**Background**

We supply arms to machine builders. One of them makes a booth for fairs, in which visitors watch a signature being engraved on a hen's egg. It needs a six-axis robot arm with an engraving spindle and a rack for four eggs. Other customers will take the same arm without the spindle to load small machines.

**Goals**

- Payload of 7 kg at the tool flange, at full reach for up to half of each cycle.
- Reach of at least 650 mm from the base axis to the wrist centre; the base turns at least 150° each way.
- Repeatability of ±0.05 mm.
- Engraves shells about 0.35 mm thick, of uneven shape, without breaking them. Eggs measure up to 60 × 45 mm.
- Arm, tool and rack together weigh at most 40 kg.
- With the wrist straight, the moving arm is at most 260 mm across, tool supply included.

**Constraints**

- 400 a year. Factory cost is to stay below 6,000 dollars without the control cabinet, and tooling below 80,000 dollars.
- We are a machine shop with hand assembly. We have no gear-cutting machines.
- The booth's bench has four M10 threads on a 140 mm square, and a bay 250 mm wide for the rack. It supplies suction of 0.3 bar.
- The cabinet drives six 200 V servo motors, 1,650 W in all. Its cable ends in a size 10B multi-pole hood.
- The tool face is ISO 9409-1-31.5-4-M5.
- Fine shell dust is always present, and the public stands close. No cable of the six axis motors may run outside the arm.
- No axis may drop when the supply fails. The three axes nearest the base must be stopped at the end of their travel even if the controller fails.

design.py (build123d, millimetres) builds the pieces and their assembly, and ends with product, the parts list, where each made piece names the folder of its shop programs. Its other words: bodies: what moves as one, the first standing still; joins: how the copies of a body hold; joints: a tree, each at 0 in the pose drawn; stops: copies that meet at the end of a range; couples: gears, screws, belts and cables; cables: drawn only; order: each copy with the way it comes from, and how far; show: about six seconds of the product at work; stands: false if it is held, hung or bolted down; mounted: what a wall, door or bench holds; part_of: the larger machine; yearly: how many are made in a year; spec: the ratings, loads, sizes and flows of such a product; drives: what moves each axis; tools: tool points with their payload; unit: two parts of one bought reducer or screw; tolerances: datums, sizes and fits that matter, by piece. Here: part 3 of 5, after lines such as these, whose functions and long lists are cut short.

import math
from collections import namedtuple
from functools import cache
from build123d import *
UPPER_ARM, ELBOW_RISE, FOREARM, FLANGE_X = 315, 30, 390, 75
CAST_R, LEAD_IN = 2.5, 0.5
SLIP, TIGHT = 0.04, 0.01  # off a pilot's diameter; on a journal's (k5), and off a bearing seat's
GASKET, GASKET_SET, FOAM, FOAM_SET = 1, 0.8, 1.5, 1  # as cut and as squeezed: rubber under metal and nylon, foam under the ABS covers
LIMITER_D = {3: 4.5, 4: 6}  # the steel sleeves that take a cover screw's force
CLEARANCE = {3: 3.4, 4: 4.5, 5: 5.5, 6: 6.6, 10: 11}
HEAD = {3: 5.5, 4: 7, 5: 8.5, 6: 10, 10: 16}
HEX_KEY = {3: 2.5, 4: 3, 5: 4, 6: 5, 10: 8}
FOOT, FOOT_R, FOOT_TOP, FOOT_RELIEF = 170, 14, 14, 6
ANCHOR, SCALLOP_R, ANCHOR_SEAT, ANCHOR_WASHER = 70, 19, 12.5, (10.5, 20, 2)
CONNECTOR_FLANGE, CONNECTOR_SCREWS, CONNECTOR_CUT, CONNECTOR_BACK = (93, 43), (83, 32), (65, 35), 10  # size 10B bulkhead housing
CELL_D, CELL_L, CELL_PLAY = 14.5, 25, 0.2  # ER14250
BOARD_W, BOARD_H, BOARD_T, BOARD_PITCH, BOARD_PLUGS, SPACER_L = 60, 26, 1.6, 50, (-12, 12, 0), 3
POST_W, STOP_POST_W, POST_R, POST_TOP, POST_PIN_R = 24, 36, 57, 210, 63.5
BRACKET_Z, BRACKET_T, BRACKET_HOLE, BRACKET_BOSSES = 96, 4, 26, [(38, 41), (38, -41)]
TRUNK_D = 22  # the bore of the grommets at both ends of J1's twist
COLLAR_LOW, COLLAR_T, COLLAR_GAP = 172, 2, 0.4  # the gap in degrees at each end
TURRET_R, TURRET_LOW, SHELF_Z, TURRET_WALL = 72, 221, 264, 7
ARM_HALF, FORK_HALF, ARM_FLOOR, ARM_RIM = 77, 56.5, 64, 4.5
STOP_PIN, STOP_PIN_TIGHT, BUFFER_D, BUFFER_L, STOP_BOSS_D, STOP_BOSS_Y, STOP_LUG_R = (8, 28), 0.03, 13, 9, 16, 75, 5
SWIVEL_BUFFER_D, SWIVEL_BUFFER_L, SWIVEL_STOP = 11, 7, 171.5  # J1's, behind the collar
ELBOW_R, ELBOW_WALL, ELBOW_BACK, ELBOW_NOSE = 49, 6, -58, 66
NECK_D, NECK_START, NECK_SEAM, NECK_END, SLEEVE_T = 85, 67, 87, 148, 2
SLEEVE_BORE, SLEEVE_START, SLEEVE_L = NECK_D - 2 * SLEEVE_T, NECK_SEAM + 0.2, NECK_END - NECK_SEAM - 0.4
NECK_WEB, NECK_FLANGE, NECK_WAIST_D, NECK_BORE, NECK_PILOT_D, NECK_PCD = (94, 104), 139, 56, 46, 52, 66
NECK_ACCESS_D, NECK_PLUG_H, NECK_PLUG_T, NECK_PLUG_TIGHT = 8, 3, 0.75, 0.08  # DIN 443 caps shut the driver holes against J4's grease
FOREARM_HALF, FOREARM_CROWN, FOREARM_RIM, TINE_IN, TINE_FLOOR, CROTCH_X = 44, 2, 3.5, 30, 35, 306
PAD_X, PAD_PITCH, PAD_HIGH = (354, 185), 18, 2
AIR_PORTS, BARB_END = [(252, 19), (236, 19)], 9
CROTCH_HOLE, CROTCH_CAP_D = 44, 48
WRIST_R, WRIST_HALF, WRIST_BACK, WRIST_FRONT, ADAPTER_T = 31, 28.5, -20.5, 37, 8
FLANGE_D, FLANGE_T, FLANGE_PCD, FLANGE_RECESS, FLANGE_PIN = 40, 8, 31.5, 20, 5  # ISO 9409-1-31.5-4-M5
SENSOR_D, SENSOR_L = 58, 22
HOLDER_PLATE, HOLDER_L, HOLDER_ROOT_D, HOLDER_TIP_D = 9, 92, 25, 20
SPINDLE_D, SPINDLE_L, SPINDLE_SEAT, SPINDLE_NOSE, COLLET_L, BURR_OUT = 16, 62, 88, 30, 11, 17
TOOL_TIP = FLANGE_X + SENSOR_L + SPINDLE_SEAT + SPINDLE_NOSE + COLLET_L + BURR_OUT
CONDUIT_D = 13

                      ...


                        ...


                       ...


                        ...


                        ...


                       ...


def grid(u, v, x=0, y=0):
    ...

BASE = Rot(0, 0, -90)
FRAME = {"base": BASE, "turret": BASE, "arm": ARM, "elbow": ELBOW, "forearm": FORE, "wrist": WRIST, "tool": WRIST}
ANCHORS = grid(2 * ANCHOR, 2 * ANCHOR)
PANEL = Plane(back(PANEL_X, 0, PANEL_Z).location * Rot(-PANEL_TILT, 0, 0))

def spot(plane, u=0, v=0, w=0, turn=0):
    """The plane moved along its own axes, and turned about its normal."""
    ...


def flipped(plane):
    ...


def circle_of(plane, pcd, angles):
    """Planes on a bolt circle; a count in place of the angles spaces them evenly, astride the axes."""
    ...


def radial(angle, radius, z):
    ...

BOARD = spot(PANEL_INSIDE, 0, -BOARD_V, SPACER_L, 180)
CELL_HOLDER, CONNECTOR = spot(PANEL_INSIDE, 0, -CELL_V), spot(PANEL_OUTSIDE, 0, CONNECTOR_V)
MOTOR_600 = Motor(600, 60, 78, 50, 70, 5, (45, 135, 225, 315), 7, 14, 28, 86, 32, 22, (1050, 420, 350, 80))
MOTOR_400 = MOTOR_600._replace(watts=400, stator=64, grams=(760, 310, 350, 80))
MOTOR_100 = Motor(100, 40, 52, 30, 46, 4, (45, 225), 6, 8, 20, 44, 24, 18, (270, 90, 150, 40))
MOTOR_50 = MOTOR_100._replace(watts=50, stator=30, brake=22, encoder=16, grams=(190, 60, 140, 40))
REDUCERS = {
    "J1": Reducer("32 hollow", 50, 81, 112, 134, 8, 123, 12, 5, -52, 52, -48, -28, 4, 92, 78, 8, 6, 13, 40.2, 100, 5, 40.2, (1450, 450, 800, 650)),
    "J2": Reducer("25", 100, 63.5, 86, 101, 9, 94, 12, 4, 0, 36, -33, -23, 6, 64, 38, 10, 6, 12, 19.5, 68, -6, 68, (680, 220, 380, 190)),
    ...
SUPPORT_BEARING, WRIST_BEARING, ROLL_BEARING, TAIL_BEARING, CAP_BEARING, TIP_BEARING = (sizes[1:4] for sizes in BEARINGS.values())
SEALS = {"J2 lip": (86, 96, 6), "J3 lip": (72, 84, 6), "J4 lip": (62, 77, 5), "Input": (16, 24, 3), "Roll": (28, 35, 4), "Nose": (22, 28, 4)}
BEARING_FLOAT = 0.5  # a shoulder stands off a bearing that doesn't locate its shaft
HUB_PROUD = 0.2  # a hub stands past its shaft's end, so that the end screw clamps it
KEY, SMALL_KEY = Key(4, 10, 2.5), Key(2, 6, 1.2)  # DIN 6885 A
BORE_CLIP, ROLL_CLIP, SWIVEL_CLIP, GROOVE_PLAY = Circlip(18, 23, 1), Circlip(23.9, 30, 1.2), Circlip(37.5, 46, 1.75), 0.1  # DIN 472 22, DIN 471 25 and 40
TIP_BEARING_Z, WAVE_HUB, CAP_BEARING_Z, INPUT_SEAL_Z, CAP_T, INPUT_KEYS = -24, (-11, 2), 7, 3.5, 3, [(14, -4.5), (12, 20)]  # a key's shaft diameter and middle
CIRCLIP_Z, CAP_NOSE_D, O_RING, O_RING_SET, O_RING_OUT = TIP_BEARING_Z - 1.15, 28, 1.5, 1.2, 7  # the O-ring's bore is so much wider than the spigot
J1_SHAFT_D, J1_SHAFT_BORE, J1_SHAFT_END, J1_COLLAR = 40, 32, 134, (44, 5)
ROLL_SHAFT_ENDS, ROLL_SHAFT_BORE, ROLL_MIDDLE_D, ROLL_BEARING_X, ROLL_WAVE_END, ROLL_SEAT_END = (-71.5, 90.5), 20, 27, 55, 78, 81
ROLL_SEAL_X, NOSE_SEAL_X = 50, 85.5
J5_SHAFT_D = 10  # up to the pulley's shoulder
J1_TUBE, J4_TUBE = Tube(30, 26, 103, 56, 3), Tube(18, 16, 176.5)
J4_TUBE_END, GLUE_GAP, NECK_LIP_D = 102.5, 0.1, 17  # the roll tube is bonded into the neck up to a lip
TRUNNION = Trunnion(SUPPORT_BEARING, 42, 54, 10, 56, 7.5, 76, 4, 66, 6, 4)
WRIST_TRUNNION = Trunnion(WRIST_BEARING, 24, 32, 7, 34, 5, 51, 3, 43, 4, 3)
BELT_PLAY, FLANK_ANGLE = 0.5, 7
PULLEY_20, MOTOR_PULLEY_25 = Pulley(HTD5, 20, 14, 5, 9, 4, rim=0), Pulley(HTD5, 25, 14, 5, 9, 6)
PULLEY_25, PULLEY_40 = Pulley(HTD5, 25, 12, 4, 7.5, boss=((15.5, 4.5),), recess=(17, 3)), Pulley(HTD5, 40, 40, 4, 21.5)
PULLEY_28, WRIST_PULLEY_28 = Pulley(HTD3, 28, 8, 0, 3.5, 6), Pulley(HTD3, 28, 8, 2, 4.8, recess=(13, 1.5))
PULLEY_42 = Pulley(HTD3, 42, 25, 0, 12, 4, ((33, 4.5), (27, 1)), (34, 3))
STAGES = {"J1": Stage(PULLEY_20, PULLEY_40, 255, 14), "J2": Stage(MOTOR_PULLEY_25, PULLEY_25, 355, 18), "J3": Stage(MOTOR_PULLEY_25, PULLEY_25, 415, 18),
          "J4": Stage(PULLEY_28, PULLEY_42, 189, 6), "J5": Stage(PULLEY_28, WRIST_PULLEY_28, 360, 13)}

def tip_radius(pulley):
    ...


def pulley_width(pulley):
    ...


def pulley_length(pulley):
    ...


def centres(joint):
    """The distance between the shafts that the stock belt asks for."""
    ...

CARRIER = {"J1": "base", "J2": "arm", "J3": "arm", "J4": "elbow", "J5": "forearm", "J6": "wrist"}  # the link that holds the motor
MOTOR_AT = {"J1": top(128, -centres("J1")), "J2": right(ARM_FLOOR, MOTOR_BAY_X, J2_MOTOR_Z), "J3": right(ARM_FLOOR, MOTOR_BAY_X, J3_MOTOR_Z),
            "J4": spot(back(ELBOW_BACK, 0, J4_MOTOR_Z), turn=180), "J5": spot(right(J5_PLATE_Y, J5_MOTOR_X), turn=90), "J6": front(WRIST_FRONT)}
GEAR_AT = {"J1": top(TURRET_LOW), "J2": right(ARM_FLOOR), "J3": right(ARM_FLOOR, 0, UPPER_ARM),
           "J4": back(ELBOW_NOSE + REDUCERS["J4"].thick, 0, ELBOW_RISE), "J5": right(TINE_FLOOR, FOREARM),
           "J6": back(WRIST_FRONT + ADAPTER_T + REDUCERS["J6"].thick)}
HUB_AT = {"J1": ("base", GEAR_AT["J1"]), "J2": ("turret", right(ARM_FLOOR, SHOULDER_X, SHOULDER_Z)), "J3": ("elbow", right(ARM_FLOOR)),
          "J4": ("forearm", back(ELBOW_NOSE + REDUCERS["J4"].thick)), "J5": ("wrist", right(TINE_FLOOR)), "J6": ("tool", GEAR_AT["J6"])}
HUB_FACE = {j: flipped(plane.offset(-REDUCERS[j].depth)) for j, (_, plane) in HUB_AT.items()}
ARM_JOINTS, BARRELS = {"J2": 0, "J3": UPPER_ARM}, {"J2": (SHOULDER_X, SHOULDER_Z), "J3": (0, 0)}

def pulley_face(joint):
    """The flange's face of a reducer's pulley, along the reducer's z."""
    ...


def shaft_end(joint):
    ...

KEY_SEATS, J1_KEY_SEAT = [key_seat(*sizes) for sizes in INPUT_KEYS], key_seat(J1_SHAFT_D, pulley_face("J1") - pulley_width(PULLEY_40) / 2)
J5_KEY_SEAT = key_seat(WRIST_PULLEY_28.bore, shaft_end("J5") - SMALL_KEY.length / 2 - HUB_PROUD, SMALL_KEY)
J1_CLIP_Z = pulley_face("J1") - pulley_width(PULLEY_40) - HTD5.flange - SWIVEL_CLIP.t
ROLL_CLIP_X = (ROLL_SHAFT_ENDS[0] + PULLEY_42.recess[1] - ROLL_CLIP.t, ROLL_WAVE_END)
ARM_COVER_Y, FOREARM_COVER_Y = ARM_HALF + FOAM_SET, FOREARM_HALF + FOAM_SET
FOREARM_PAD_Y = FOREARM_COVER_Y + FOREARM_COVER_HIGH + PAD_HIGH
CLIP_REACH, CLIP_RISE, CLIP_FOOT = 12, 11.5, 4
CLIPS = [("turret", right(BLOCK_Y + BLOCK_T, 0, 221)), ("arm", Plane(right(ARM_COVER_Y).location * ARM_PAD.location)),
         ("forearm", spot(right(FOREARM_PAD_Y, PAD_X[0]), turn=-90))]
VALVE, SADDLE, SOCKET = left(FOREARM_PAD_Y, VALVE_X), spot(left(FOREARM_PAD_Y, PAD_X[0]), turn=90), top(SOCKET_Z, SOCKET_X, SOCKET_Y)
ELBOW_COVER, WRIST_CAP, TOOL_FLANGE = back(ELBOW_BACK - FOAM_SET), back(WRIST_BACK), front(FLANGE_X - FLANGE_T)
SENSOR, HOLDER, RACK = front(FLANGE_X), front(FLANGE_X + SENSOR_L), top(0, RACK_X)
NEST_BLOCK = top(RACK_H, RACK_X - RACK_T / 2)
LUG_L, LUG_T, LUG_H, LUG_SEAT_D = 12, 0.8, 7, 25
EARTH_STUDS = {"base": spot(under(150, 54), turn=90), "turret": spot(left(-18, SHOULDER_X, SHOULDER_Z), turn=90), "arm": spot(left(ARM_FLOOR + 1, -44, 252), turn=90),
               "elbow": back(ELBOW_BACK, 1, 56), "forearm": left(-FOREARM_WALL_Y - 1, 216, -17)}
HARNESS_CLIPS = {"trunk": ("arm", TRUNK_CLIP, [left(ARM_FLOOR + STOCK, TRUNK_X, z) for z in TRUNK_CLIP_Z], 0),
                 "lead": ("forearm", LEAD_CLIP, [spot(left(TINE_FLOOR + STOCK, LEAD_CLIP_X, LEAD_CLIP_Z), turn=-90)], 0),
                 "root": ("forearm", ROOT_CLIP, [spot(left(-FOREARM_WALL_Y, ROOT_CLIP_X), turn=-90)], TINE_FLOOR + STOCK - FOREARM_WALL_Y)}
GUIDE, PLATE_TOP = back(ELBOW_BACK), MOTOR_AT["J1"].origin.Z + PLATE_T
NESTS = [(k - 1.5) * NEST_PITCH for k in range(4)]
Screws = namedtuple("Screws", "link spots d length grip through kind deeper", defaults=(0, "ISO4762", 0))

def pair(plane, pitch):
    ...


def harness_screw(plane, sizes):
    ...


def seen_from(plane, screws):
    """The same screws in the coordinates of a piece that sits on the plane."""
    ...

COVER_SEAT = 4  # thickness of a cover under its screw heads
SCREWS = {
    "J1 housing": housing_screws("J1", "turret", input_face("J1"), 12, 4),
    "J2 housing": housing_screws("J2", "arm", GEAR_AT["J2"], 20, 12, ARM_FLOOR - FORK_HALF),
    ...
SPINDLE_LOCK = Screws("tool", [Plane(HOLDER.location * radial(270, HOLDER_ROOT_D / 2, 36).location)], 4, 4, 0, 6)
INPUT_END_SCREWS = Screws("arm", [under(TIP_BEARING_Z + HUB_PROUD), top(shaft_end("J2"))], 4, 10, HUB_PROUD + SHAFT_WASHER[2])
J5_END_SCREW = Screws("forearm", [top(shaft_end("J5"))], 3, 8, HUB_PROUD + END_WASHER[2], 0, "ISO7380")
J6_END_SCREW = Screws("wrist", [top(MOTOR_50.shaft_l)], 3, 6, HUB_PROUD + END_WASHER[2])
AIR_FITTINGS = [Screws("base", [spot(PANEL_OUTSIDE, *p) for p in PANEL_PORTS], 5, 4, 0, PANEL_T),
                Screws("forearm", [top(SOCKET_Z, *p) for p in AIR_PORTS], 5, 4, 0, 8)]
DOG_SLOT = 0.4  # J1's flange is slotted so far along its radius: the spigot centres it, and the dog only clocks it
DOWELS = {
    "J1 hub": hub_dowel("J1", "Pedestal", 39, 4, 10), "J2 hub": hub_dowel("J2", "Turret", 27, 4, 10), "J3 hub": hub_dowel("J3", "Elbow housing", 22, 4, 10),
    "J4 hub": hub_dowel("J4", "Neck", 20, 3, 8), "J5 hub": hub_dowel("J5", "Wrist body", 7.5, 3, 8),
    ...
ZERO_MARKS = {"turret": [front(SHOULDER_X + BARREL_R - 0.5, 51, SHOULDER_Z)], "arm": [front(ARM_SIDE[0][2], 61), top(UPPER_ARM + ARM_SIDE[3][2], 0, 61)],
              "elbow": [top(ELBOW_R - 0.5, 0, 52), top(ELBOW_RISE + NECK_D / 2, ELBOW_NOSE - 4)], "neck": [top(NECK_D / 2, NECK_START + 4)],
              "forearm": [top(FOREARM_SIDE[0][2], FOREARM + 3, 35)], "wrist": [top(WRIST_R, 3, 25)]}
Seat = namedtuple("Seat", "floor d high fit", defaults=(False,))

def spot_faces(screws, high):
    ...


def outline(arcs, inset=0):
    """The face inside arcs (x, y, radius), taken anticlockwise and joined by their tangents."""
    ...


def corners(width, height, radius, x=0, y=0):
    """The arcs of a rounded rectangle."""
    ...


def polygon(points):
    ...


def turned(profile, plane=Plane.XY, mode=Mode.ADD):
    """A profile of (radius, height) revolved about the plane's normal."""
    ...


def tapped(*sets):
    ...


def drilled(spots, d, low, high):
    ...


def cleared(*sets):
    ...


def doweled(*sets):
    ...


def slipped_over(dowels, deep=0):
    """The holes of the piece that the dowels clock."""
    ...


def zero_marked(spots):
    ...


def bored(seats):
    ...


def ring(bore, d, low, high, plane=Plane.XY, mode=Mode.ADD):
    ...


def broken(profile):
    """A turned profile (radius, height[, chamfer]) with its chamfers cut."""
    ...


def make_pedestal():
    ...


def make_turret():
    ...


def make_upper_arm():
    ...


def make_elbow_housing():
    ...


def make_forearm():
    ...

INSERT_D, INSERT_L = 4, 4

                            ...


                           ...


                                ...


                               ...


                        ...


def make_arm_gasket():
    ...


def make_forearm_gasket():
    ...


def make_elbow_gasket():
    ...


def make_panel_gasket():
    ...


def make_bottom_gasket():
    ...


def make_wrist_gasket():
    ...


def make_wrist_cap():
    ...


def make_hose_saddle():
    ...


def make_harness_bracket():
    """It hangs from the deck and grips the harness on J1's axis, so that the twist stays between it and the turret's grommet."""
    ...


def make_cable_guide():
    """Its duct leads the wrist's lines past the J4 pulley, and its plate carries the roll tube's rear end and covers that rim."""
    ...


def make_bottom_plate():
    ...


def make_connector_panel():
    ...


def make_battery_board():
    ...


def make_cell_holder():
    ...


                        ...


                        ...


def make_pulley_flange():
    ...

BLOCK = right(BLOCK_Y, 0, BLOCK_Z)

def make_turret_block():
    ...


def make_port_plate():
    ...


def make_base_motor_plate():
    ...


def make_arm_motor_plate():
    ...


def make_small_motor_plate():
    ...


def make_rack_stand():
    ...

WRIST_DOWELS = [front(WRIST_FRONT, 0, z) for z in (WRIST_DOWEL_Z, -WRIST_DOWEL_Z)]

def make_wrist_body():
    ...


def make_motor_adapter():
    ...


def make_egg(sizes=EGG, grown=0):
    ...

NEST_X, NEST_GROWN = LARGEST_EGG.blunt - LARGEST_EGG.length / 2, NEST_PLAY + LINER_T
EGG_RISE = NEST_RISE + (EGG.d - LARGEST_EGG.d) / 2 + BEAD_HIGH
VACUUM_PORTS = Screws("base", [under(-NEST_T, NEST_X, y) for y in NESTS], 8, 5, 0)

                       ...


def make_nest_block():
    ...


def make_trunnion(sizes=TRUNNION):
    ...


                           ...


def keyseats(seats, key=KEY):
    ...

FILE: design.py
def roll_shaft_profile():
    """Each journal is only as long as its bearing, which comes over a thinner seat."""
    (rear, nose), bore, journal, seat = ROLL_SHAFT_ENDS, ROLL_SHAFT_BORE / 2, (ROLL_BEARING[0] + TIGHT) / 2, (PULLEY_42.bore - SLIP / 2) / 2
    tail, past, land, end = ELBOW_BACK + TAIL_BEARING[2] + BEARING_FLOAT, ROLL_BEARING_X + ROLL_BEARING[2], SEALS["Roll"][0] / 2, SEALS["Nose"][0] / 2
    return broken([(bore, rear), (seat, rear, LEAD_IN), (seat, ELBOW_BACK - 0.5), (journal, ELBOW_BACK), (journal, tail), (ROLL_MIDDLE_D / 2, tail, 0.3),
                   (ROLL_MIDDLE_D / 2, ROLL_SEAL_X - 4), (land, ROLL_SEAL_X - 2), (land, ROLL_BEARING_X), (journal, ROLL_BEARING_X), (journal, past), (seat, past + 0.5),
                   (seat, ROLL_SEAT_END, LEAD_IN), (end, ROLL_SEAT_END), (end, nose, 0.3), (bore, nose)])


ROLL_FLAT_L = 12
ROLL_FLATS = [(PULLEY_42.bears, x, x + ROLL_FLAT_L) for x in (ROLL_SHAFT_ENDS[0], ROLL_SEAT_END - ROLL_FLAT_L)]  # height over the axis, from, to
ROLL_GROOVES = [(ROLL_CLIP_X[0] - GROOVE_PLAY, ROLL_CLIP_X[0] + ROLL_CLIP.t), (ROLL_CLIP_X[1], ROLL_CLIP_X[1] + ROLL_CLIP.t + GROOVE_PLAY)]


def flat(height, low, high, mode=Mode.SUBTRACT):
    extrude(top(low) * polygon(grid(4, 16, height + 2)), high - low, mode=mode)


def make_roll_shaft():
    with BuildPart() as shaft:
        turned(roll_shaft_profile())
        for sizes, ends in zip(ROLL_FLATS, ROLL_GROOVES):
            flat(*sizes)
            ring(ROLL_CLIP.bore, ROLL_CLIP.d, *ends, mode=Mode.SUBTRACT)
    return shaft.part


def tube_profile(tube):
    return broken([(tube.bore / 2, -tube.length, 0.8), (tube.d / 2, -tube.length, LEAD_IN), (tube.d / 2, 0), (tube.flange_d / 2, 0),
                   (tube.flange_d / 2, tube.flange_t), (tube.bore / 2, tube.flange_t, 1)])


def make_swivel_tube():
    with BuildPart() as tube:
        turned(tube_profile(J1_TUBE))
        cleared(seen_from(J1_TUBE_AT, SCREWS["J1 tube"]))
    return tube.part


J1_TUBE_AT = top(SCREWS["J1 tube"].spots[0].origin.Z)


def make_roll_tube():
    with BuildPart() as tube:
        ring(J4_TUBE.bore, J4_TUBE.d, -J4_TUBE.length, 0)
    return tube.part


NECK_SEAL_X = 86


def neck_profile():
    hub, seal, land, seal_end = HUB_FACE["J4"].origin.X, SEALS["J4 lip"][1] / 2, SLEEVE_BORE / 2, NECK_SEAL_X + SEALS["J4 lip"][2]
    pilot, socket = (NECK_PILOT_D - SLIP) / 2, (J4_TUBE.d + GLUE_GAP) / 2
    return broken([(seal, NECK_START, LEAD_IN), (NECK_D / 2, NECK_START, LEAD_IN), (NECK_D / 2, NECK_SEAM, 0.3), (land, NECK_SEAM), (land, NECK_END, LEAD_IN),
                   (pilot, NECK_END), (pilot, NECK_END + 3, LEAD_IN), (NECK_BORE / 2, NECK_END + 3, LEAD_IN), (NECK_BORE / 2, NECK_WEB[1]),
                   (NECK_LIP_D / 2, NECK_WEB[1], 0.3), (NECK_LIP_D / 2, J4_TUBE_END), (socket, J4_TUBE_END), (socket, hub, LEAD_IN),
                   (REDUCERS["J4"].hub / 2, hub), (REDUCERS["J4"].hub / 2, NECK_WEB[0], LEAD_IN), (seal - 1, NECK_WEB[0]), (seal - 1, seal_end), (seal, seal_end)])


NECK_MARKS = [Plane(front(0).location.inverse() * s.location) for s in ZERO_MARKS["neck"]]

def make_neck():
    screws = seen_from(front(0), SCREWS["neck"])
    with BuildPart() as neck:
        turned(neck_profile())
        ring(NECK_WAIST_D, NECK_D, NECK_WEB[1], NECK_FLANGE, mode=Mode.SUBTRACT)
        cleared(screws, seen_from(front(0), SCREWS["J4 hub"]))
        drilled(screws.spots, NECK_ACCESS_D, NECK_END - NECK_WEB[1], NECK_END - NECK_WEB[0])  # the screws and their driver pass here
        tapped(seen_from(front(0), SCREWS["sleeve"]))
        doweled(seen_from(front(0), DOWELS["J4 hub"]))
        slipped_over(seen_from(front(0), DOWELS["neck"]), NECK_END - NECK_FLANGE)
        zero_marked(NECK_MARKS)
    return neck.part


def flange_profile():
    pilot, rim = (REDUCERS["J6"].hub_bore - SLIP) / 2, (FLANGE_D - SLIP / 2) / 2
    return broken([(0, -2), (pilot, -2, 0.3), (pilot, 0), (rim, 0), (rim, FLANGE_T, LEAD_IN), (FLANGE_RECESS / 2, FLANGE_T, LEAD_IN), (FLANGE_RECESS / 2, FLANGE_T - 4), (0, FLANGE_T - 4)])


FLANGE_SCREWS = seen_from(TOOL_FLANGE, SCREWS["J6 hub"])
FLANGE_SEATS = [Seat(s.offset(FLANGE_SCREWS.grip), 6, FLANGE_T - FLANGE_SCREWS.grip) for s in FLANGE_SCREWS.spots]


def make_tool_flange():
    with BuildPart() as flange:
        turned(flange_profile())
        cleared(FLANGE_SCREWS)
        bored(FLANGE_SEATS)
        tapped(seen_from(TOOL_FLANGE, SCREWS["sensor"]))
        with Locations((0, FLANGE_PCD / 2)):
            Hole(FLANGE_PIN / 2)
    return flange.part


HOLDER_PILOT_D, HOLDER_WINDOW, HOLDER_LEAD_HOLE = 20, (9, 32, 70), (6, 16)  # window: width, length, height; hole: diameter, height
HOLDER_SCREWS = seen_from(HOLDER, SCREWS["holder"])


def holder_profile():
    pilot = (HOLDER_PILOT_D - SLIP) / 2
    return broken([(SPINDLE_D / 2, -2, LEAD_IN), (pilot, -2, 0.3), (pilot, 0), (SENSOR_D / 2, 0, LEAD_IN), (SENSOR_D / 2, HOLDER_PLATE, LEAD_IN),
                   (HOLDER_ROOT_D / 2, HOLDER_PLATE, 1), (HOLDER_TIP_D / 2, HOLDER_L, 1), (5.5, HOLDER_L), (5.5, SPINDLE_SEAT), (SPINDLE_D / 2, SPINDLE_SEAT)])


def holder_window():
    width, length, height = HOLDER_WINDOW
    return radial(90, 5, height) * outline([(0, (length - width) / 2, width / 2), (0, (width - length) / 2, width / 2)])


def make_spindle_holder():
    with BuildPart() as holder:
        turned(holder_profile())
        cleared(HOLDER_SCREWS)
        bored(spot_faces(HOLDER_SCREWS, HOLDER_PLATE - HOLDER_SCREWS.grip))
        extrude(holder_window(), 10, mode=Mode.SUBTRACT)
        drilled([radial(180, 0, HOLDER_LEAD_HOLE[1])], HOLDER_LEAD_HOLE[0], 0, HOLDER_ROOT_D)
        tapped(seen_from(HOLDER, SPINDLE_LOCK))
    return holder.part


def pulley_profile(pulley):
    tip, bore, flange, high = tip_radius(pulley), pulley.bore / 2, pulley.belt.flange, pulley_width(pulley)
    face = [(bore, pulley.recess[1], 0.3), (pulley.recess[0] / 2, pulley.recess[1]), (pulley.recess[0] / 2, 0)] if pulley.recess else [(bore, 0, 0.3)]
    rim = [(tip + pulley.rim, 0, 0.3), *[(tip + pulley.rim, flange), (tip, flange)] * bool(pulley.rim), (tip, high, 0.3)]
    for d, length in pulley.boss:
        rim += [(d / 2, high), (d / 2, high + length)]
        high += length
    return broken([*face, *rim, (bore, high, 0.3)])


def pulley_lock(pulley):
    """The set screw: in the boss, beside the belt; or under the grooves of a motor's pulley, which is locked on the bench."""
    width = pulley_width(pulley)
    radius, height = (pulley.boss[0][0] / 2, width + 2) if pulley.boss else (tip_radius(pulley), (pulley.belt.flange + width) / 2)
    return Screws("", [front(radius, 0, height)], pulley.belt.screw, pulley.lock, 0, radius - pulley.bore / 2 + 1)


def pulley_teeth(sizes):
    belt, tip = sizes.belt, tip_radius(sizes)
    groove = outline([(0, 0, belt.root), (belt.root, 0, belt.root * (1 + math.sin(math.radians(FLANK_ANGLE))))])
    with BuildSketch() as teeth:
        Circle(tip)
        with PolarLocations(tip - belt.deep + belt.root, sizes.teeth):
            add(groove, mode=Mode.SUBTRACT)
        fillet(teeth.vertices().group_by(SortBy.DISTANCE)[-1], belt.corner)
    return teeth.face()


def make_pulley(sizes):
    teeth = pulley_teeth(sizes)
    with BuildPart() as pulley:
        turned(pulley_profile(sizes))
        with BuildSketch(top(sizes.belt.flange)):
            Circle(tip_radius(sizes) + 1)
            add(teeth, mode=Mode.SUBTRACT)
        extrude(amount=pulley_width(sizes), mode=Mode.SUBTRACT)
        if sizes.key:
            with BuildSketch():
                Rectangle(sizes.bears + 0.3, sizes.key, align=(Align.MIN, Align.CENTER))  # DIN 6885 keyway
            extrude(amount=pulley_length(sizes), mode=Mode.SUBTRACT)
        if sizes.lock:
            tapped(pulley_lock(sizes))
    return pulley.part


def make_pulley_20(): return make_pulley(PULLEY_20)
def make_pulley_25(): return make_pulley(PULLEY_25)
def make_pulley_28(): return make_pulley(PULLEY_28)
def make_pulley_40(): return make_pulley(PULLEY_40)
def make_pulley_42(): return make_pulley(PULLEY_42)
def make_motor_pulley_25(): return make_pulley(MOTOR_PULLEY_25)
def make_wrist_pulley_28(): return make_pulley(WRIST_PULLEY_28)


# ================================================================ bought: motors and reducers
def motor_case(motor, high, low):
    extrude(top(low) * polygon(grid(motor.frame, motor.frame)), high - low)
    ring(0, motor.across, low, high, mode=Mode.INTERSECT)
    relief = outline([(0, 0, HEAD[motor.screw] / 2 + 0.5), (8, 0, HEAD[motor.screw])])
    extrude([s * relief for s in circle_of(top(low), motor.pcd, motor.angles)], min(high, -motor.flange) - low, mode=Mode.SUBTRACT)


def motor_socket(motor, side):
    """The middle of a socket: 1 for power and brake, -1 for the encoder. They stand beside the encoder, but those of J6 are sunk
    in the brake's side, on J5's axis, where their plugs go in through the trunnion."""
    out, height = (0.33, -WRIST_FRONT) if motor == MOTOR_50 else (0.39, -motor.stator - motor.brake - 5)
    return Vector(out * motor.frame, side * 0.11 * motor.frame, height)


def socket_block(motor, side):
    size = 0.19 * motor.frame
    if motor != MOTOR_50:
        with Locations(motor_socket(motor, side)):
            Box(size, size, 10)
    elif side > 0:
        with Locations([motor_socket(motor, way) + Vector(size, 0) for way in (1, -1)]):
            Box(size, size, size, mode=Mode.SUBTRACT)


@cache
def make_stator(motor):
    with BuildPart() as stator:
        motor_case(motor, 0, -motor.stator)
        ring(0, motor.spigot - SLIP / 2, 0, 2.5)
        ring(0, motor.shaft + 0.08, -motor.stator, 3, mode=Mode.SUBTRACT)
        ring(0, motor.frame / 2 + 1, 6 - motor.stator, -8, mode=Mode.SUBTRACT)
        drilled(circle_of(Plane.XY, motor.pcd, motor.angles), CLEARANCE[motor.screw], -motor.flange, 0)
    return stator.part


@cache
def make_rotor(motor):
    with BuildPart() as rotor:
        tail, r = -motor.stator - motor.brake - 6, (motor.shaft - SLIP / 2) / 2
        turned(broken([(0, tail), (r, tail), (r, motor.shaft_l, LEAD_IN), (0, motor.shaft_l)]))
        ring(0, motor.frame / 2, 6.1 - motor.stator, -8.1)  # magnets
        ring(0, 0.7 * motor.frame, -motor.stator - 5, -motor.stator - 2)  # brake disc
        if motor.frame == 60:
            extrude(front(4, 0, 18) * outline([(0, 6, 2.5), (0, -6, 2.5)]), PULLEY_20.bears - 4)
        else:
            flat(PULLEY_28.bears, 3, motor.shaft_l)
        if motor == MOTOR_50:
            tapped(J6_END_SCREW)
    return rotor.part


@cache
def make_brake(motor):
    with BuildPart() as brake:
        motor_case(motor, -motor.stator, -motor.stator - motor.brake)
        ring(0, motor.shaft + 1, -motor.stator - motor.brake, -motor.stator, mode=Mode.SUBTRACT)
        ring(0, 0.7 * motor.frame + 2, -motor.stator - 5.3, -motor.stator, mode=Mode.SUBTRACT)
        socket_block(motor, 1)
    return brake.part


@cache
def make_encoder(motor):
    face = -motor.stator - motor.brake
    with BuildPart() as encoder:
        turned(broken([(0, face - motor.encoder), (0.37 * motor.frame, face - motor.encoder, 2), (0.37 * motor.frame, face), (0, face)]))
        split(bisect_by=back(0.295 * motor.frame))
        ring(0, motor.shaft + 2, face - 7, face, mode=Mode.SUBTRACT)
        socket_block(motor, -1)
    return encoder.part


def race(gear, radius):
    """The vee in which the crossed rollers run."""
    middle = (max(gear.nose, -gear.depth) + gear.split) / 2
    return [(radius, middle - 1.5), (radius + 1.5, middle), (radius, middle + 1.5)]


def housing_holes(gear):
    spots = circle_of(Plane.XY, gear.pcd, gear.count)
    drilled(spots, CLEARANCE[gear.screw], gear.nose, gear.thick)
    if gear.sink:
        drilled(spots, HEAD[gear.screw] + 0.3, *((gear.thick - gear.sink, gear.thick) if gear.sink > 0 else (gear.nose, gear.nose - gear.sink)))


def make_circular_spline(joint):
    gear = REDUCERS[joint]
    with BuildPart() as spline:
        ring(0, gear.flange, 0, gear.thick)
        if gear.split:
            ring(0, gear.body - SLIP, gear.split, 0)
        if gear.pilot_high > 0:
            ring(0, gear.pilot - SLIP, gear.thick, gear.thick + gear.pilot_high)
        ring(0, gear.pitch + 0.2, gear.split, gear.mouth + 0.5, mode=Mode.SUBTRACT)
        ring(0, gear.cover_bore, gear.mouth, 20, mode=Mode.SUBTRACT)
        housing_holes(gear)
        if joint in ARM_JOINTS:
            ring(gear.pilot + O_RING_OUT - 0.5, gear.pilot + O_RING_OUT + 2 * O_RING + 0.7, gear.thick - O_RING_SET, gear.thick, mode=Mode.SUBTRACT)
        if joint == "J1":
            tapped(seen_from(GEAR_AT[joint], SCREWS["J1 tube"]))
            with BuildSketch(top(0, gear.pcd / 2)):
                SlotCenterToCenter(DOG_SLOT, STOP_PIN[0] + SLIP / 2)
            extrude(amount=gear.thick, mode=Mode.SUBTRACT)
        else:
            slipped_over(seen_from(GEAR_AT[joint], DOWELS[f"{joint} housing"]))
    return spline.part


def make_output_bearing(joint):
    gear = REDUCERS[joint]
    bore, rim = gear.hub / 2 + 0.05, (gear.body - SLIP) / 2
    with BuildPart() as bearing:
        turned(broken([(bore, gear.split), (rim, gear.split), (rim, gear.nose, LEAD_IN), (bore, gear.nose), *race(gear, bore)]))
        housing_holes(gear)
    return bearing.part


def along_j4(x):
    return GEAR_AT["J4"].origin.X - x


def make_flexspline(joint):
    gear = REDUCERS[joint]
    hub, cup, neck = (gear.hub - SLIP) / 2, gear.pitch / 2, min(gear.hub, gear.pitch) / 2 - 3
    with BuildPart() as flexspline:
        turned(broken([(gear.hub_bore / 2, -gear.depth), (hub, -gear.depth, 0.3), *race(gear, hub), (hub, gear.split - 0.3), (neck, gear.split - 0.3),
                       (neck, gear.split + 0.3), (cup, gear.split + 0.3), (cup, gear.mouth), (cup - 0.6, gear.mouth), (cup - 0.6, gear.split + 1), (gear.hub_bore / 2, gear.split + 1)]))
        drilled(circle_of(top(-gear.depth), gear.hub_pcd, gear.hub_count), gear.hub_screw, 0, gear.hub_thread)
        if joint in ARM_JOINTS:
            shoulder = TIP_BEARING_Z + TIP_BEARING[2]
            ring(gear.hub_bore, TIP_BEARING[1] + 5, gear.split, shoulder + 1.5)
            ring(0, TIP_BEARING[1], -gear.depth, shoulder, mode=Mode.SUBTRACT)
            ring(0, BORE_CLIP.d, CIRCLIP_Z, CIRCLIP_Z + BORE_CLIP.t + GROOVE_PLAY, mode=Mode.SUBTRACT)
        if joint == "J4":
            ring(0, SEALS["Nose"][1], -gear.depth, along_j4(NOSE_SEAL_X), mode=Mode.SUBTRACT)
        if joint != "J6":
            slipped_over(seen_from(HUB_AT[joint][1], DOWELS[f"{joint} hub"]))
    return flexspline.part


def make_wave_generator(joint):
    gear = REDUCERS[joint]
    with BuildPart() as wave:
        ring(0, gear.pitch - 1.3, gear.mouth - round(gear.pitch / 8), gear.mouth)
        if joint == "J1":
            ring(0, J1_SHAFT_D - SLIP / 2, J1_SHAFT_END - TURRET_LOW, gear.thick + gear.pilot_high - 1)
            ring(0, J1_COLLAR[0], pulley_face(joint), pulley_face(joint) + J1_COLLAR[1])
            Hole(J1_SHAFT_BORE / 2)
            keyseats([J1_KEY_SEAT])
            ring(SWIVEL_CLIP.bore, SWIVEL_CLIP.d, J1_CLIP_Z - GROOVE_PLAY, J1_CLIP_Z + SWIVEL_CLIP.t, mode=Mode.SUBTRACT)
        elif joint in ARM_JOINTS:
            bore = INPUT_KEYS[0][0]
            ring(0, 24, *WAVE_HUB)
            ring(0, CAP_NOSE_D + 2, WAVE_HUB[1], gear.mouth, mode=Mode.SUBTRACT)
            Hole(bore / 2)
            Box(bore / 2 + KEY.w - KEY.sunk + 0.3, KEY.w, 30, align=(Align.MIN, Align.CENTER, Align.CENTER), mode=Mode.SUBTRACT)
        elif joint == "J4":
            low, (height, start, _) = along_j4(ROLL_WAVE_END), ROLL_FLATS[1]
            ring(0, 28.5, low, along_j4(ROLL_BEARING_X + ROLL_BEARING[2]))
            Hole((PULLEY_42.bore - SLIP / 2 - TIGHT) / 2)  # a light press, so that the flat doesn't hammer
            extrude(top(low) * polygon(grid(1, 10, height + 0.52)), along_j4(start + 1) - low)
        elif joint == "J5":
            ring(0, WRIST_PULLEY_28.bore - SLIP / 2, -6, shaft_end(joint))
            ring(0, J5_SHAFT_D, gear.mouth, pulley_face(joint) - pulley_width(WRIST_PULLEY_28))
            keyseats([J5_KEY_SEAT], SMALL_KEY)
            tapped(J5_END_SCREW)
        else:
            flat_end = MOTOR_50.shaft_l - 3  # the end screw draws the hub against it
            ring(0, 15, 2, flat_end)
            ring(0, 10, -HUB_PROUD, 2)
            Hole(MOTOR_50.shaft / 2)
            extrude(top(2) * polygon(grid(1, 6, PULLEY_28.bears + 0.52)), flat_end - 2)
    return wave.part


# ================================================================ bought: bearings, seals, belts, fittings
def ring_gap(sizes):
    return sizes[0] + 0.32 * (sizes[1] - sizes[0])


@cache
def make_ring(bore, d, width):
    with BuildPart() as part:
        ring(bore, d, 0, width)
    return part.part


def make_inner_ring(sizes): return make_ring(sizes[0], ring_gap(sizes), sizes[2])
def make_outer_ring(sizes): return make_ring(ring_gap(sizes) + 0.4, sizes[1], sizes[2])


def make_lip_seal(name):
    """Its open side, at z = 0, faces the grease."""
    bore, d, width = SEALS[name]
    lip, rim, wall = bore / 2 - 0.15, d / 2 + 0.05, (d - bore) / 8
    with BuildPart() as seal:
        turned([(rim, 0), (rim, width), (lip + 0.8 * wall, width), (lip, width / 4), (lip + 0.6 * wall, width / 10), (lip + 1.4 * wall, width / 6),
                (lip + 1.8 * wall, 0.75 * width), (rim - 1.2 * wall, 0.75 * width), (rim - 1.2 * wall, 0)])
    return seal.part


def make_o_ring(joint):
    with BuildPart() as o_ring:
        Torus((REDUCERS[joint].pilot + O_RING_OUT + O_RING) / 2, O_RING / 2)
    return o_ring.part


def make_belt(joint):
    driver, driven, *_ = STAGES[joint]
    wheels = [(0, 0, tip_radius(driver)), (centres(joint), 0, tip_radius(driven))]
    with BuildPart() as belt:
        with BuildSketch():
            add(outline(wheels, -driver.belt.back))
            add(outline(wheels), mode=Mode.SUBTRACT)
        extrude(amount=driver.belt.width)  # teeth left off
    return belt.part


def make_circlip(sizes=BORE_CLIP):
    with BuildPart() as circlip:
        ring(sizes.bore, sizes.d, 0, sizes.t)
        extrude(polygon(grid(sizes.d, 4, sizes.d / 2)), sizes.t, mode=Mode.SUBTRACT)
    return circlip.part


def make_earth_lug():
    with BuildPart() as lug:
        extrude(outline([(0, 0, 4), (LUG_L - 2, 0, 2)]), LUG_T)
        with BuildSketch(top(0, LUG_L - 2, 0)):
            Circle(1.8)
        extrude(amount=LUG_H)
        Hole(2.15)
    return lug.part


def make_harness_clip(sizes):
    width, height, rise = sizes
    with BuildPart() as clip:
        with BuildSketch(Plane.XZ):
            add(polygon([(-3, 0), (width / 2 + 10, 0), (width / 2 + 10, 2), (3, 2), (3, rise), (-3, rise)]))
            with Locations((0, rise)):
                SlotOverall(width + 3, height + 3)
                SlotOverall(width, height, mode=Mode.SUBTRACT)
        extrude(amount=3.5, both=True)
        drilled([harness_screw(Plane.XY, sizes)], CLEARANCE[3], 0, 2)
    return clip.part


def make_grommet(hole, bore, length, barb=0):
    r = hole / 2 + 0.1
    with BuildPart() as grommet:
        end = [(r, -length), (r + barb, -length), (r - barb, -length - 1.5), (bore / 2, -length - 1.5)] if barb else [(r, -length), (bore / 2, -length)]
        turned([(bore / 2, 1.5), (r + 1, 1.5), (r + 1, 0), (r, 0), *end])
    return grommet.part


def make_key(sizes=KEY):
    with BuildPart() as key:
        with BuildSketch():
            SlotOverall(sizes.length, sizes.w)
        extrude(amount=sizes.w)
    return key.part


def hexagon(plane, across):
    return polygon([s.origin for s in circle_of(plane, across / math.cos(math.pi / 6), 6)])


@cache
def make_screw(kind, d, length):
    shank = [(0, -length), (0.38 * d, -length), (d / 2, 0.12 * d - length), (d / 2, 0)]
    head, high, key = {
        "ISO4762": ([(HEAD[d] / 2, 0), (HEAD[d] / 2, 0.9 * d), (0.45 * HEAD[d], d)], d, HEX_KEY[d]),
        "ISO7380": ([(0.95 * d, 0), (0.95 * d, 0.08 * d), (0.86 * d, 0.22 * d), (0.45 * d, 0.55 * d)], 0.55 * d, 0.62 * d),
        "ISO4026": ([], 0, d / 2)}[kind]
    with BuildPart() as screw:
        turned([*shank, *head, (0, high)])
        extrude(hexagon(top(high), key), -0.45 * d, mode=Mode.SUBTRACT)
    return screw.part


def make_anchor_screw():
    return make_screw("ISO4762", 10, ANCHOR_SEAT + ANCHOR_WASHER[2])  # the 20 mm of thread that are in the bench are left off


@cache
def make_dowel(d, length):
    with BuildPart() as dowel:
        turned(broken([(0, 0), (d / 2, 0, d / 10), (d / 2, length, d / 10), (0, length)]))
    return dowel.part


def make_insert():
    with BuildPart() as insert:
        ring(3, INSERT_D, -INSERT_L, 0)
    return insert.part


def make_buffer(d=BUFFER_D, length=BUFFER_L):
    bore = STOP_PIN[0] / 2 - 0.1
    with BuildPart() as buffer:
        turned(broken([(bore, 0), (d / 2, 0), (d / 2, length, LEAD_IN), (bore, length)]))
    return buffer.part


POWER_MODULE_U, SIGNAL_MODULE_U = -8, 16


def make_connector():
    with BuildPart() as connector:
        extrude(outline(corners(*CONNECTOR_FLANGE, 4)), SCREWS["connector"].grip)
        extrude(outline(corners(73, 40, 5)), 20)
        extrude(outline(corners(*CONNECTOR_CUT, 3), 1.5), -CONNECTOR_BACK)  # the modules' frame
        extrude(top(12) * outline(corners(*CONNECTOR_CUT, 3), 0.5), 8, mode=Mode.SUBTRACT)
        for u, width, (columns, rows), pitch, d in ((POWER_MODULE_U, 29, (4, 5), 6, 2.5), (SIGNAL_MODULE_U, 14, (4, 9), 3, 1.2)):
            extrude(top(12, u) * outline(corners(width, 31, 1)), 6)
            drilled([top(12, u + pitch * (i - (columns - 1) / 2), pitch * (j - (rows - 1) / 2)) for i in range(columns) for j in range(rows)], d, 2, 6)
        for side in (front(36.5, 0, 13), back(-36.5, 0, 13)):  # the hood's latch pins
            ring(0, 6, -1, 4, side)
        cleared(seen_from(CONNECTOR, SCREWS["connector"]))
    return connector.part


def make_user_socket():
    with BuildPart() as socket:
        extrude(outline(corners(26, 26, 3)), 2)
        ring(0, 13.8, -7, 0)
        ring(0, 12, 2, 8)
        cleared(seen_from(SOCKET, SCREWS["socket"]))
    return socket.part


def make_socket_cap():
    with BuildPart() as cap:
        turned(broken([(6, 0), (8, 0), (8, 8, 1), (0, 8), (0, 6.8), (6, 6.8)]))
    return cap.part


def make_air_fitting():
    with BuildPart() as fitting:
        extrude(hexagon(Plane.XY, 8), 5)
        ring(0, 5, -4, 0)
        ring(0, 7, 5, 9)
        turned([(0, -BARB_END), (1, -BARB_END), (1.4, 2 - BARB_END), (1.1, 2 - BARB_END), (1.1, -4), (0, -4)])
        Hole(0.7)
    return fitting.part


def make_vacuum_fitting():
    with BuildPart() as fitting:
        extrude(hexagon(Plane.XY, 12), 6)
        ring(0, VACUUM_PORTS.d, -VACUUM_PORTS.length, 0)
        ring(0, 10, 6, 14)
        Hole(2)
    return fitting.part


def make_crotch_plug():
    with BuildPart() as plug:
        r = CROTCH_HOLE / 2 + 0.1
        turned(broken([(0, 0), (r - 2, 0), (r - 2, -8), (r - 0.5, -8), (r + 0.5, -6.1), (r, -6.1), (r, 0), (CROTCH_CAP_D / 2, 0), (CROTCH_CAP_D / 2, 2, 1), (0, 3)]))
    return plug.part


def make_neck_plug():
    r, floor = (NECK_ACCESS_D + NECK_PLUG_TIGHT) / 2, NECK_PLUG_T - NECK_PLUG_H
    with BuildPart() as plug:
        turned(broken([(0, -NECK_PLUG_H), (r, -NECK_PLUG_H, LEAD_IN), (r, 0), (r - NECK_PLUG_T, 0), (r - NECK_PLUG_T, floor), (0, floor)]))
    return plug.part


def make_conduit_clip():
    with BuildPart() as clip:
        extrude(outline(corners(27, 9, 3)), CLIP_FOOT)
        extrude(polygon(grid(10, CLIP_REACH + 6, 0, CLIP_REACH / 2 + 3)), CLIP_FOOT)
        ring(CONDUIT_D + 0.4, CONDUIT_D + 7, -6, 6, left(CLIP_REACH, 0, CLIP_RISE))
        drilled(pair(Plane.XY, PAD_PITCH), CLEARANCE[3], 0, CLIP_FOOT)
    return clip.part


def make_tool_plug():
    with BuildPart() as plug:
        turned(broken([(0, 0), (9, 0, 1), (9, 26), (11, 26), (11, 42, 1), (8, 42), (8, 34), (0, 34)]))
    return plug.part


SENSOR_GLAND = radial(180, SENSOR_D / 2 + 5, 9)


def make_force_sensor():
    screws = seen_from(SENSOR, SCREWS["sensor"])
    with BuildPart() as sensor:
        turned(broken([(0, -3), ((FLANGE_RECESS - SLIP) / 2, -3, 0.3), ((FLANGE_RECESS - SLIP) / 2, 0), (SENSOR_D / 2, 0, LEAD_IN),
                       (SENSOR_D / 2, SENSOR_L, LEAD_IN), (HOLDER_PILOT_D / 2, SENSOR_L), (HOLDER_PILOT_D / 2, SENSOR_L - 3), (0, SENSOR_L - 3)]))
        for height in (16.5, 19.5):
            ring(SENSOR_D - 3, SENSOR_D, height, height + 1.5, mode=Mode.SUBTRACT)
        ring(0, CONDUIT_D + 1, -7, 0, SENSOR_GLAND)
        cleared(screws)
        bored(spot_faces(screws, SENSOR_L))
        tapped(seen_from(SENSOR, SCREWS["holder"]))
        drilled([top(0, 0, FLANGE_PCD / 2)], FLANGE_PIN + SLIP, 0, 5)
    return sensor.part


def make_spindle():
    with BuildPart() as spindle:
        r = (SPINDLE_D - SLIP) / 2
        turned(broken([(0, -SPINDLE_L), (r, -SPINDLE_L, LEAD_IN), (r, 0, LEAD_IN), (5.25, 0), (5.25, SPINDLE_NOSE, 1), (2.05, SPINDLE_NOSE),
                       (2.05, -10), (4.5, -10), (4.5, -50), (0, -50)]))
    return spindle.part


BURR_SHANK, BURR_HELD = 2.35, 16  # ISO 1797 handpiece shank


def make_collet():
    tip = SPINDLE_NOSE + COLLET_L
    with BuildPart() as collet:
        turned([(0, -49.9), (4, -49.9), (4, -10.1), (2, -10.1), (2, SPINDLE_NOSE + 0.5), (3.5, SPINDLE_NOSE + 0.5), (3.5, tip - 4), (2.2, tip),
                (BURR_SHANK / 2, tip), (BURR_SHANK / 2, tip - BURR_HELD), (0, tip - BURR_HELD)])
    return collet.part


def make_burr():
    with BuildPart() as burr:
        turned([(0, -BURR_HELD), (BURR_SHANK / 2, -BURR_HELD), (BURR_SHANK / 2, BURR_OUT - 6), (0.25, BURR_OUT), (0, BURR_OUT)])
    return burr.part


# ================================================================ places
def at(link, plane=Plane.XY):
    return FRAME[link] * plane.location


def point(link, p):
    return list((FRAME[link] * Pos(Vector(p))).position)


def way(link, direction):
    return list((FRAME[link] * Pos(Vector(direction).normalized())).position - FRAME[link].position)


def motor_at(joint): return at(CARRIER[joint], MOTOR_AT[joint])
def gear_at(joint): return at(CARRIER[joint], GEAR_AT[joint])
def input_at(joint): return gear_at(joint) * Rot(0, 0, 180 * (joint == "J6"))


def driver_at(joint):
    """A motor's pulley has its flange toward the motor."""
    stage = STAGES[joint]
    return motor_at(joint) * Pos(0, 0, stage.rise - BELT_PLAY - stage.driver.belt.flange)


def driven_at(joint):
    """A reducer's pulley has its flange on the belt's other side."""
    return input_at(joint) * under(pulley_face(joint)).location


def belt_at(joint):
    toward = MOTOR_AT[joint].to_local_coords(GEAR_AT[joint].origin)
    return motor_at(joint) * Pos(0, 0, STAGES[joint].rise) * Rot(0, 0, math.degrees(math.atan2(toward.Y, toward.X)))


def lock_at(place, pulley):
    mouth = pulley_lock(pulley).spots[0]
    return place * mouth.offset(pulley.bears + pulley.lock - mouth.origin.X).location


SCREW_PLACES, SCREW_NAMES = {}, {}


def list_screws(name, size, places):
    known = SCREW_PLACES.setdefault(size, [])
    SCREW_NAMES[name] = [f"{screw_name(*size)}-{len(known) + k + 1}" for k in range(len(places))]
    known += places


def screw_name(kind, d, length):
    return {"ISO4762": "Screw M", "ISO7380": "Button screw M", "ISO4026": "Set screw M", "ISO2338": "Dowel ", "ISO8734": "Stop pin "}[kind] + f"{d}x{length}"


def end_places(place, screws, height):
    return [place * s.offset(height).location for s in screws.spots]


for name, screws in SCREWS.items():
    list_screws(name, (screws.kind, screws.d, screws.length), [at(screws.link, s.offset(screws.grip)) for s in screws.spots])
for name, stage in STAGES.items():
    for role, pulley, place in (("driver", stage.driver, driver_at(name)), ("driven", stage.driven, driven_at(name))):
        if pulley.lock:
            list_screws(f"{name} {role}", ("ISO4026", pulley.belt.screw, pulley.lock), [lock_at(place, pulley)])
END_SCREWS = {"J2": (input_at("J2"), INPUT_END_SCREWS), "J3": (input_at("J3"), INPUT_END_SCREWS), "J5": (input_at("J5"), J5_END_SCREW), "J6": (motor_at("J6"), J6_END_SCREW)}
for name, (place, screws) in END_SCREWS.items():
    list_screws(f"{name} end", (screws.kind, screws.d, screws.length), end_places(place, screws, screws.grip))
for name, dowels in DOWELS.items():
    kind = "ISO8734" if (dowels.d, dowels.length) == STOP_PIN else "ISO2338"
    list_screws(f"{name} dowel", (kind, dowels.d, dowels.length), end_places(FRAME[dowels.link], dowels, -dowels.sunk))
list_screws("spindle", ("ISO4026", SPINDLE_LOCK.d, SPINDLE_LOCK.length), [at("tool", SPINDLE_LOCK.spots[0].offset((SPINDLE_D - SLIP - HOLDER_ROOT_D) / 2 + SPINDLE_LOCK.length))])


def all_screws(d, length, kind="ISO4762"):
    return [place * make_screw(kind, d, length) for place in SCREW_PLACES[kind, d, length]]


def all_dowels(d, length, kind="ISO2338"):
    return [place * make_dowel(d, length) for place in SCREW_PLACES[kind, d, length]]


def end_washer(sizes, joint, which=-1):
    return end_places(*END_SCREWS[joint], HUB_PROUD)[which] * make_ring(*sizes)


def limiters(d):
    sleeve = make_ring(CLEARANCE[d] - 0.2, LIMITER_D[d] + 0.06, FOAM_SET + COVER_SEAT)
    return [at(SCREWS[name].link, s) * sleeve for name in COVERS if SCREWS[name].d == d for s in SCREWS[name].spots]


def harness_clips(name):
    link, sizes, planes, _ = HARNESS_CLIPS[name]
    return [at(link, plane) * make_harness_clip(sizes) for plane in planes]


def copies(piece, places):
    return [place * piece for place in places]


COVERS = ["right arm cover", "left arm cover", "elbow cover", "right forearm cover", "left forearm cover"]
FOAM_SUNK = (FOAM - FOAM_SET) / 2
SUPPORTS = [at("arm", left(ARM_FLOOR - TRUNNION.shoulder - SUPPORT_BEARING[2], 0, z)) for z in ARM_JOINTS.values()]
ROLL_SUPPORT, TAIL_SUPPORT = (at("forearm", front(x)) for x in (ROLL_BEARING_X, ELBOW_BACK))
WRIST_SUPPORT = at("wrist", left(WRIST_HALF - 4.5))
SPINDLE_AT = at("tool", HOLDER.offset(SPINDLE_SEAT))
INSERTS = [at(link, s) for link, planes in (
    ("arm", pair(CLIPS[1][1], PAD_PITCH)),
    *[("forearm", pair(spot(side(FOREARM_PAD_Y, x), turn=90), PAD_PITCH)) for side in (right, left) for x in PAD_X],
    ("forearm", SCREWS["valve plate"].spots)) for s in planes]
CELLS = [Plane(spot(CELL_HOLDER, u, CELL_L / 2, CELL_D / 2).location * Rot(90, 0, 0)) for u in (CELL_D / 2, -CELL_D / 2)]
TOOL_PLUG = front(-240, -4, 11)
EGG_CENTRE = NEST_BLOCK.origin + Vector(NEST_X, NESTS[0], EGG_RISE)

if __name__ == "__main__":
    assembly = Compound(children=[
        at("base") * make_pedestal(),  # Pedestal-1
        *copies(make_ring(*ANCHOR_WASHER), [at("base", top(ANCHOR_SEAT, *p)) for p in ANCHORS]),  # Anchor washer
        *copies(make_anchor_screw(), [at("base", top(ANCHOR_SEAT + ANCHOR_WASHER[2], *p)) for p in ANCHORS]),  # Anchor screw

        at("base", top(POST_TOP + 1, -POST_PIN_R)) * make_buffer(SWIVEL_BUFFER_D, SWIVEL_BUFFER_L),  # Swivel buffer-1
        at("base", top(BRACKET_Z)) * make_harness_bracket(),  # Harness bracket-1
        at("base", under(FOOT_RELIEF + 0.1)) * make_bottom_gasket(),  # Bottom gasket-1
        *copies(make_earth_lug(), [at(*stud) for stud in EARTH_STUDS.items()]),  # Earth lug
        at("base", under(FOOT_RELIEF - GASKET_SET)) * make_bottom_plate(),  # Bottom plate-1
        at("base", PANEL.offset(-0.1)) * make_panel_gasket(),  # Panel gasket-1
        at("base", PANEL.offset(GASKET_SET)) * make_connector_panel(),  # Connector panel-1
        at("base", CONNECTOR) * make_connector(),  # Base connector-1
        at("base", BOARD) * make_battery_board(),  # Battery board-1
        *copies(make_ring(3.2, 6, SPACER_L), [at("base", s) for s in SCREWS["board"].spots]),  # Board spacer
        *copies(make_dowel(CELL_D, CELL_L), [at("base", s) for s in CELLS]),  # Encoder cell
        at("base", CELL_HOLDER) * make_cell_holder(),  # Cell holder-1
        *copies(make_air_fitting(), [at(f.link, s) for f in AIR_FITTINGS for s in f.spots]),  # Air fitting
        *copies(make_collar_half(), [at("base", spot(top(COLLAR_LOW), turn=a)) for a in (0, 180)]),  # Collar half
        at("turret") * make_turret(),  # Turret-1
        *copies(make_turret_block(), [BASE * Rot(0, 0, a) * BLOCK.location for a in (0, 180)]),  # Turret block
        at("turret", J1_TUBE_AT) * make_swivel_tube(),  # Swivel tube-1
        at("arm") * make_upper_arm(),  # Upper arm-1
        *copies(make_buffer(), [at("arm", s) for s in DOWELS["arm stops"].spots]),  # Stop buffer
        *copies(make_trunnion(), [at("arm", left(ARM_FLOOR, 0, z)) for z in ARM_JOINTS.values()]),  # Trunnion
        *copies(make_arm_gasket(), [at("arm", right(y)) for y in (ARM_HALF - FOAM_SUNK, -ARM_COVER_Y - FOAM_SUNK)]),  # Arm gasket
        at("arm", right(ARM_COVER_Y)) * make_right_arm_cover(),  # Right arm cover-1
        at("arm", left(ARM_COVER_Y)) * make_left_arm_cover(),  # Left arm cover-1
        at("elbow") * make_elbow_housing(),  # Elbow housing-1
        at("elbow", back(ELBOW_BACK + FOAM_SUNK)) * make_elbow_gasket(),  # Elbow gasket-1
        at("elbow", ELBOW_COVER) * make_elbow_cover(),  # Elbow cover-1
        at("forearm", front(0)) * make_neck(),  # Neck-1
        *copies(make_neck_plug(), [at("forearm", s.offset(NECK_END - NECK_WEB[0])) for s in SCREWS["neck"].spots]),  # Neck plug
        *copies(make_neck_sleeve(), [at("forearm", spot(front(SLEEVE_START), turn=a)) for a in (0, 180)]),  # Neck sleeve
        at("forearm", front(J4_TUBE_END)) * make_roll_tube(),  # Roll tube-1
        at("elbow", GUIDE) * make_cable_guide(),  # Cable guide-1
        at("forearm") * make_forearm(),  # Forearm-1
        at("forearm", front(CROTCH_X - 1)) * make_crotch_plug(),  # Fork plug-1
        at("forearm", SOCKET) * make_user_socket(),  # User socket-1
        at("forearm", SOCKET.offset(2)) * make_socket_cap(),  # Socket cap-1
        at("forearm", left(TINE_FLOOR, FOREARM)) * make_wrist_trunnion(),  # Wrist trunnion-1
        *copies(make_forearm_gasket(), [at("forearm", side(FOREARM_HALF - FOAM_SUNK)) for side in (right, left)]),  # Forearm gasket
        at("forearm", right(FOREARM_COVER_Y)) * make_right_forearm_cover(),  # Right forearm cover-1
        at("forearm", left(FOREARM_COVER_Y)) * make_left_forearm_cover(),  # Left forearm cover-1
        *copies(make_insert(), INSERTS),  # Insert
        *limiters(3),  # Limiter M3
        *limiters(4),  # Limiter M4
        at("forearm", VALVE) * make_port_plate(),  # Port plate-1
        at("forearm", SADDLE) * make_hose_saddle(),  # Hose saddle-1
        at("wrist") * make_wrist_body(),  # Wrist body-1
        at("wrist", WRIST_CAP.offset(-0.1)) * make_wrist_gasket(),  # Wrist gasket-1
        at("wrist", WRIST_CAP.offset(GASKET_SET)) * make_wrist_cap(),  # Wrist cap-1
        motor_at("J6") * make_motor_adapter(),  # Motor adapter-1
        *copies(make_dowel(3, 10), [at("wrist", s.offset(-5)) for s in WRIST_DOWELS]),  # Adapter dowel
        at("tool", TOOL_FLANGE) * make_tool_flange(),  # Tool flange-1
        at("tool", spot(SENSOR, 0, FLANGE_PCD / 2, -6)) * make_dowel(FLANGE_PIN, 10),  # Flange dowel-1
        at("tool", SENSOR) * make_force_sensor(),  # Force sensor-1
        at("tool", HOLDER) * make_spindle_holder(),  # Spindle holder-1
        at("tool", HOLDER) * radial(180, HOLDER_ROOT_D / 2 - 0.1, HOLDER_LEAD_HOLE[1]).location * make_grommet(HOLDER_LEAD_HOLE[0], 3.2, 5, 0.4),  # Lead grommet-1
        SPINDLE_AT * make_spindle(),  # Spindle-1
        SPINDLE_AT * make_collet(),  # Spindle rotor-1
        at("tool", front(TOOL_TIP - BURR_OUT)) * make_burr(),  # Burr-1
        *copies(make_conduit_clip(), [at(*clip) for clip in CLIPS]),  # Conduit clip
        at("base", TOOL_PLUG) * make_tool_plug(),  # Tool plug-1
        at("base", RACK) * make_rack_stand(),  # Rack stand-1
        at("base", NEST_BLOCK) * make_nest_block(),  # Nest block-1
        *copies(make_nest_liner(), [at("base", flipped(spot(NEST_BLOCK, NEST_X, y))) for y in NESTS]),  # Nest liner
        *copies(make_vacuum_fitting(), [at("base", NEST_BLOCK) * s.location for s in VACUUM_PORTS.spots]),  # Vacuum fitting
        BASE * Pos(EGG_CENTRE) * make_egg(),  # Egg-1
        *harness_clips("trunk"),  # Trunk clip
        *harness_clips("lead"),  # Lead clip
        *harness_clips("root"),  # Root clip
        at("base", top(BRACKET_Z + BRACKET_T)) * make_grommet(BRACKET_HOLE, TRUNK_D, BRACKET_T, 0.5),  # Base grommet-1
        at("turret", J1_TUBE_AT.offset(J1_TUBE.flange_t)) * make_grommet(J1_TUBE.bore, TRUNK_D, 10),  # Turret grommet-1
        at("forearm", front(NECK_WEB[1])) * make_grommet(NECK_LIP_D, 15, NECK_WEB[1] - J4_TUBE_END),  # Neck grommet-1
        at("forearm", left(TINE_FLOOR + WRIST_TRUNNION.flange_t, FOREARM)) * make_grommet(WRIST_TRUNNION.bore, 20, 14),  # Wrist grommet-1

        motor_at("J2") * make_stator(MOTOR_600),  # Stator 600 W-1
        motor_at("J2") * make_rotor(MOTOR_600),  # Rotor 600 W-1
        motor_at("J2") * make_brake(MOTOR_600),  # Brake 600 W-1
        motor_at("J2") * make_encoder(MOTOR_600),  # Encoder 600 W-1
        *copies(make_stator(MOTOR_400), map(motor_at, ("J1", "J3"))),  # Stator 400 W
        *copies(make_rotor(MOTOR_400), map(motor_at, ("J1", "J3"))),  # Rotor 400 W
        *copies(make_brake(MOTOR_400), map(motor_at, ("J1", "J3"))),  # Brake 400 W
        *copies(make_encoder(MOTOR_400), map(motor_at, ("J1", "J3"))),  # Encoder 400 W
        *copies(make_stator(MOTOR_100), map(motor_at, ("J4", "J5"))),  # Stator 100 W
        *copies(make_rotor(MOTOR_100), map(motor_at, ("J4", "J5"))),  # Rotor 100 W
        *copies(make_brake(MOTOR_100), map(motor_at, ("J4", "J5"))),  # Brake 100 W
        *copies(make_encoder(MOTOR_100), map(motor_at, ("J4", "J5"))),  # Encoder 100 W
        motor_at("J6") * make_stator(MOTOR_50),  # Stator 50 W-1
        motor_at("J6") * make_rotor(MOTOR_50),  # Rotor 50 W-1
        motor_at("J6") * make_brake(MOTOR_50),  # Brake 50 W-1
        motor_at("J6") * make_encoder(MOTOR_50),  # Encoder 50 W-1
        motor_at("J1") * make_base_motor_plate(),  # Base motor plate-1
        *copies(make_arm_motor_plate(), map(motor_at, ARM_JOINTS)),  # Arm motor plate
        *copies(make_small_motor_plate(), map(motor_at, ("J4", "J5"))),  # Small motor plate
        driver_at("J1") * make_pulley_20(),  # Pulley 20T-1
        driven_at("J1") * make_pulley_40(),  # Pulley 40T-1
        input_at("J1") * Pos(0, 0, J1_CLIP_Z + SWIVEL_CLIP.t) * make_pulley_flange(),  # Pulley flange-1
        *copies(make_motor_pulley_25(), map(driver_at, ARM_JOINTS)),  # Motor pulley 25T
        *copies(make_pulley_25(), map(driven_at, ARM_JOINTS)),  # Pulley 25T
        driven_at("J4") * make_pulley_42(),  # Pulley 42T-1
        *copies(make_pulley_28(), map(driver_at, ("J4", "J5"))),  # Pulley 28T
        driven_at("J5") * make_wrist_pulley_28(),  # Wrist pulley 28T-1
        belt_at("J1") * make_belt("J1"),  # J1 belt-1
        belt_at("J2") * make_belt("J2"),  # J2 belt-1
        belt_at("J3") * make_belt("J3"),  # J3 belt-1
        belt_at("J4") * make_belt("J4"),  # J4 belt-1
        belt_at("J5") * make_belt("J5"),  # J5 belt-1
        gear_at("J1") * make_circular_spline("J1"),  # J1 circular spline-1
        gear_at("J1") * make_output_bearing("J1"),  # J1 output bearing-1
        at(*HUB_AT["J1"]) * make_flexspline("J1"),  # J1 flexspline-1
        input_at("J1") * make_wave_generator("J1"),  # J1 wave generator-1
        gear_at("J2") * make_circular_spline("J2"),  # J2 circular spline-1
        gear_at("J2") * make_output_bearing("J2"),  # J2 output bearing-1
        at(*HUB_AT["J2"]) * make_flexspline("J2"),  # J2 flexspline-1
        input_at("J2") * make_wave_generator("J2"),  # J2 wave generator-1
        gear_at("J3") * make_circular_spline("J3"),  # J3 circular spline-1
        gear_at("J3") * make_output_bearing("J3"),  # J3 output bearing-1
        at(*HUB_AT["J3"]) * make_flexspline("J3"),  # J3 flexspline-1
        input_at("J3") * make_wave_generator("J3"),  # J3 wave generator-1
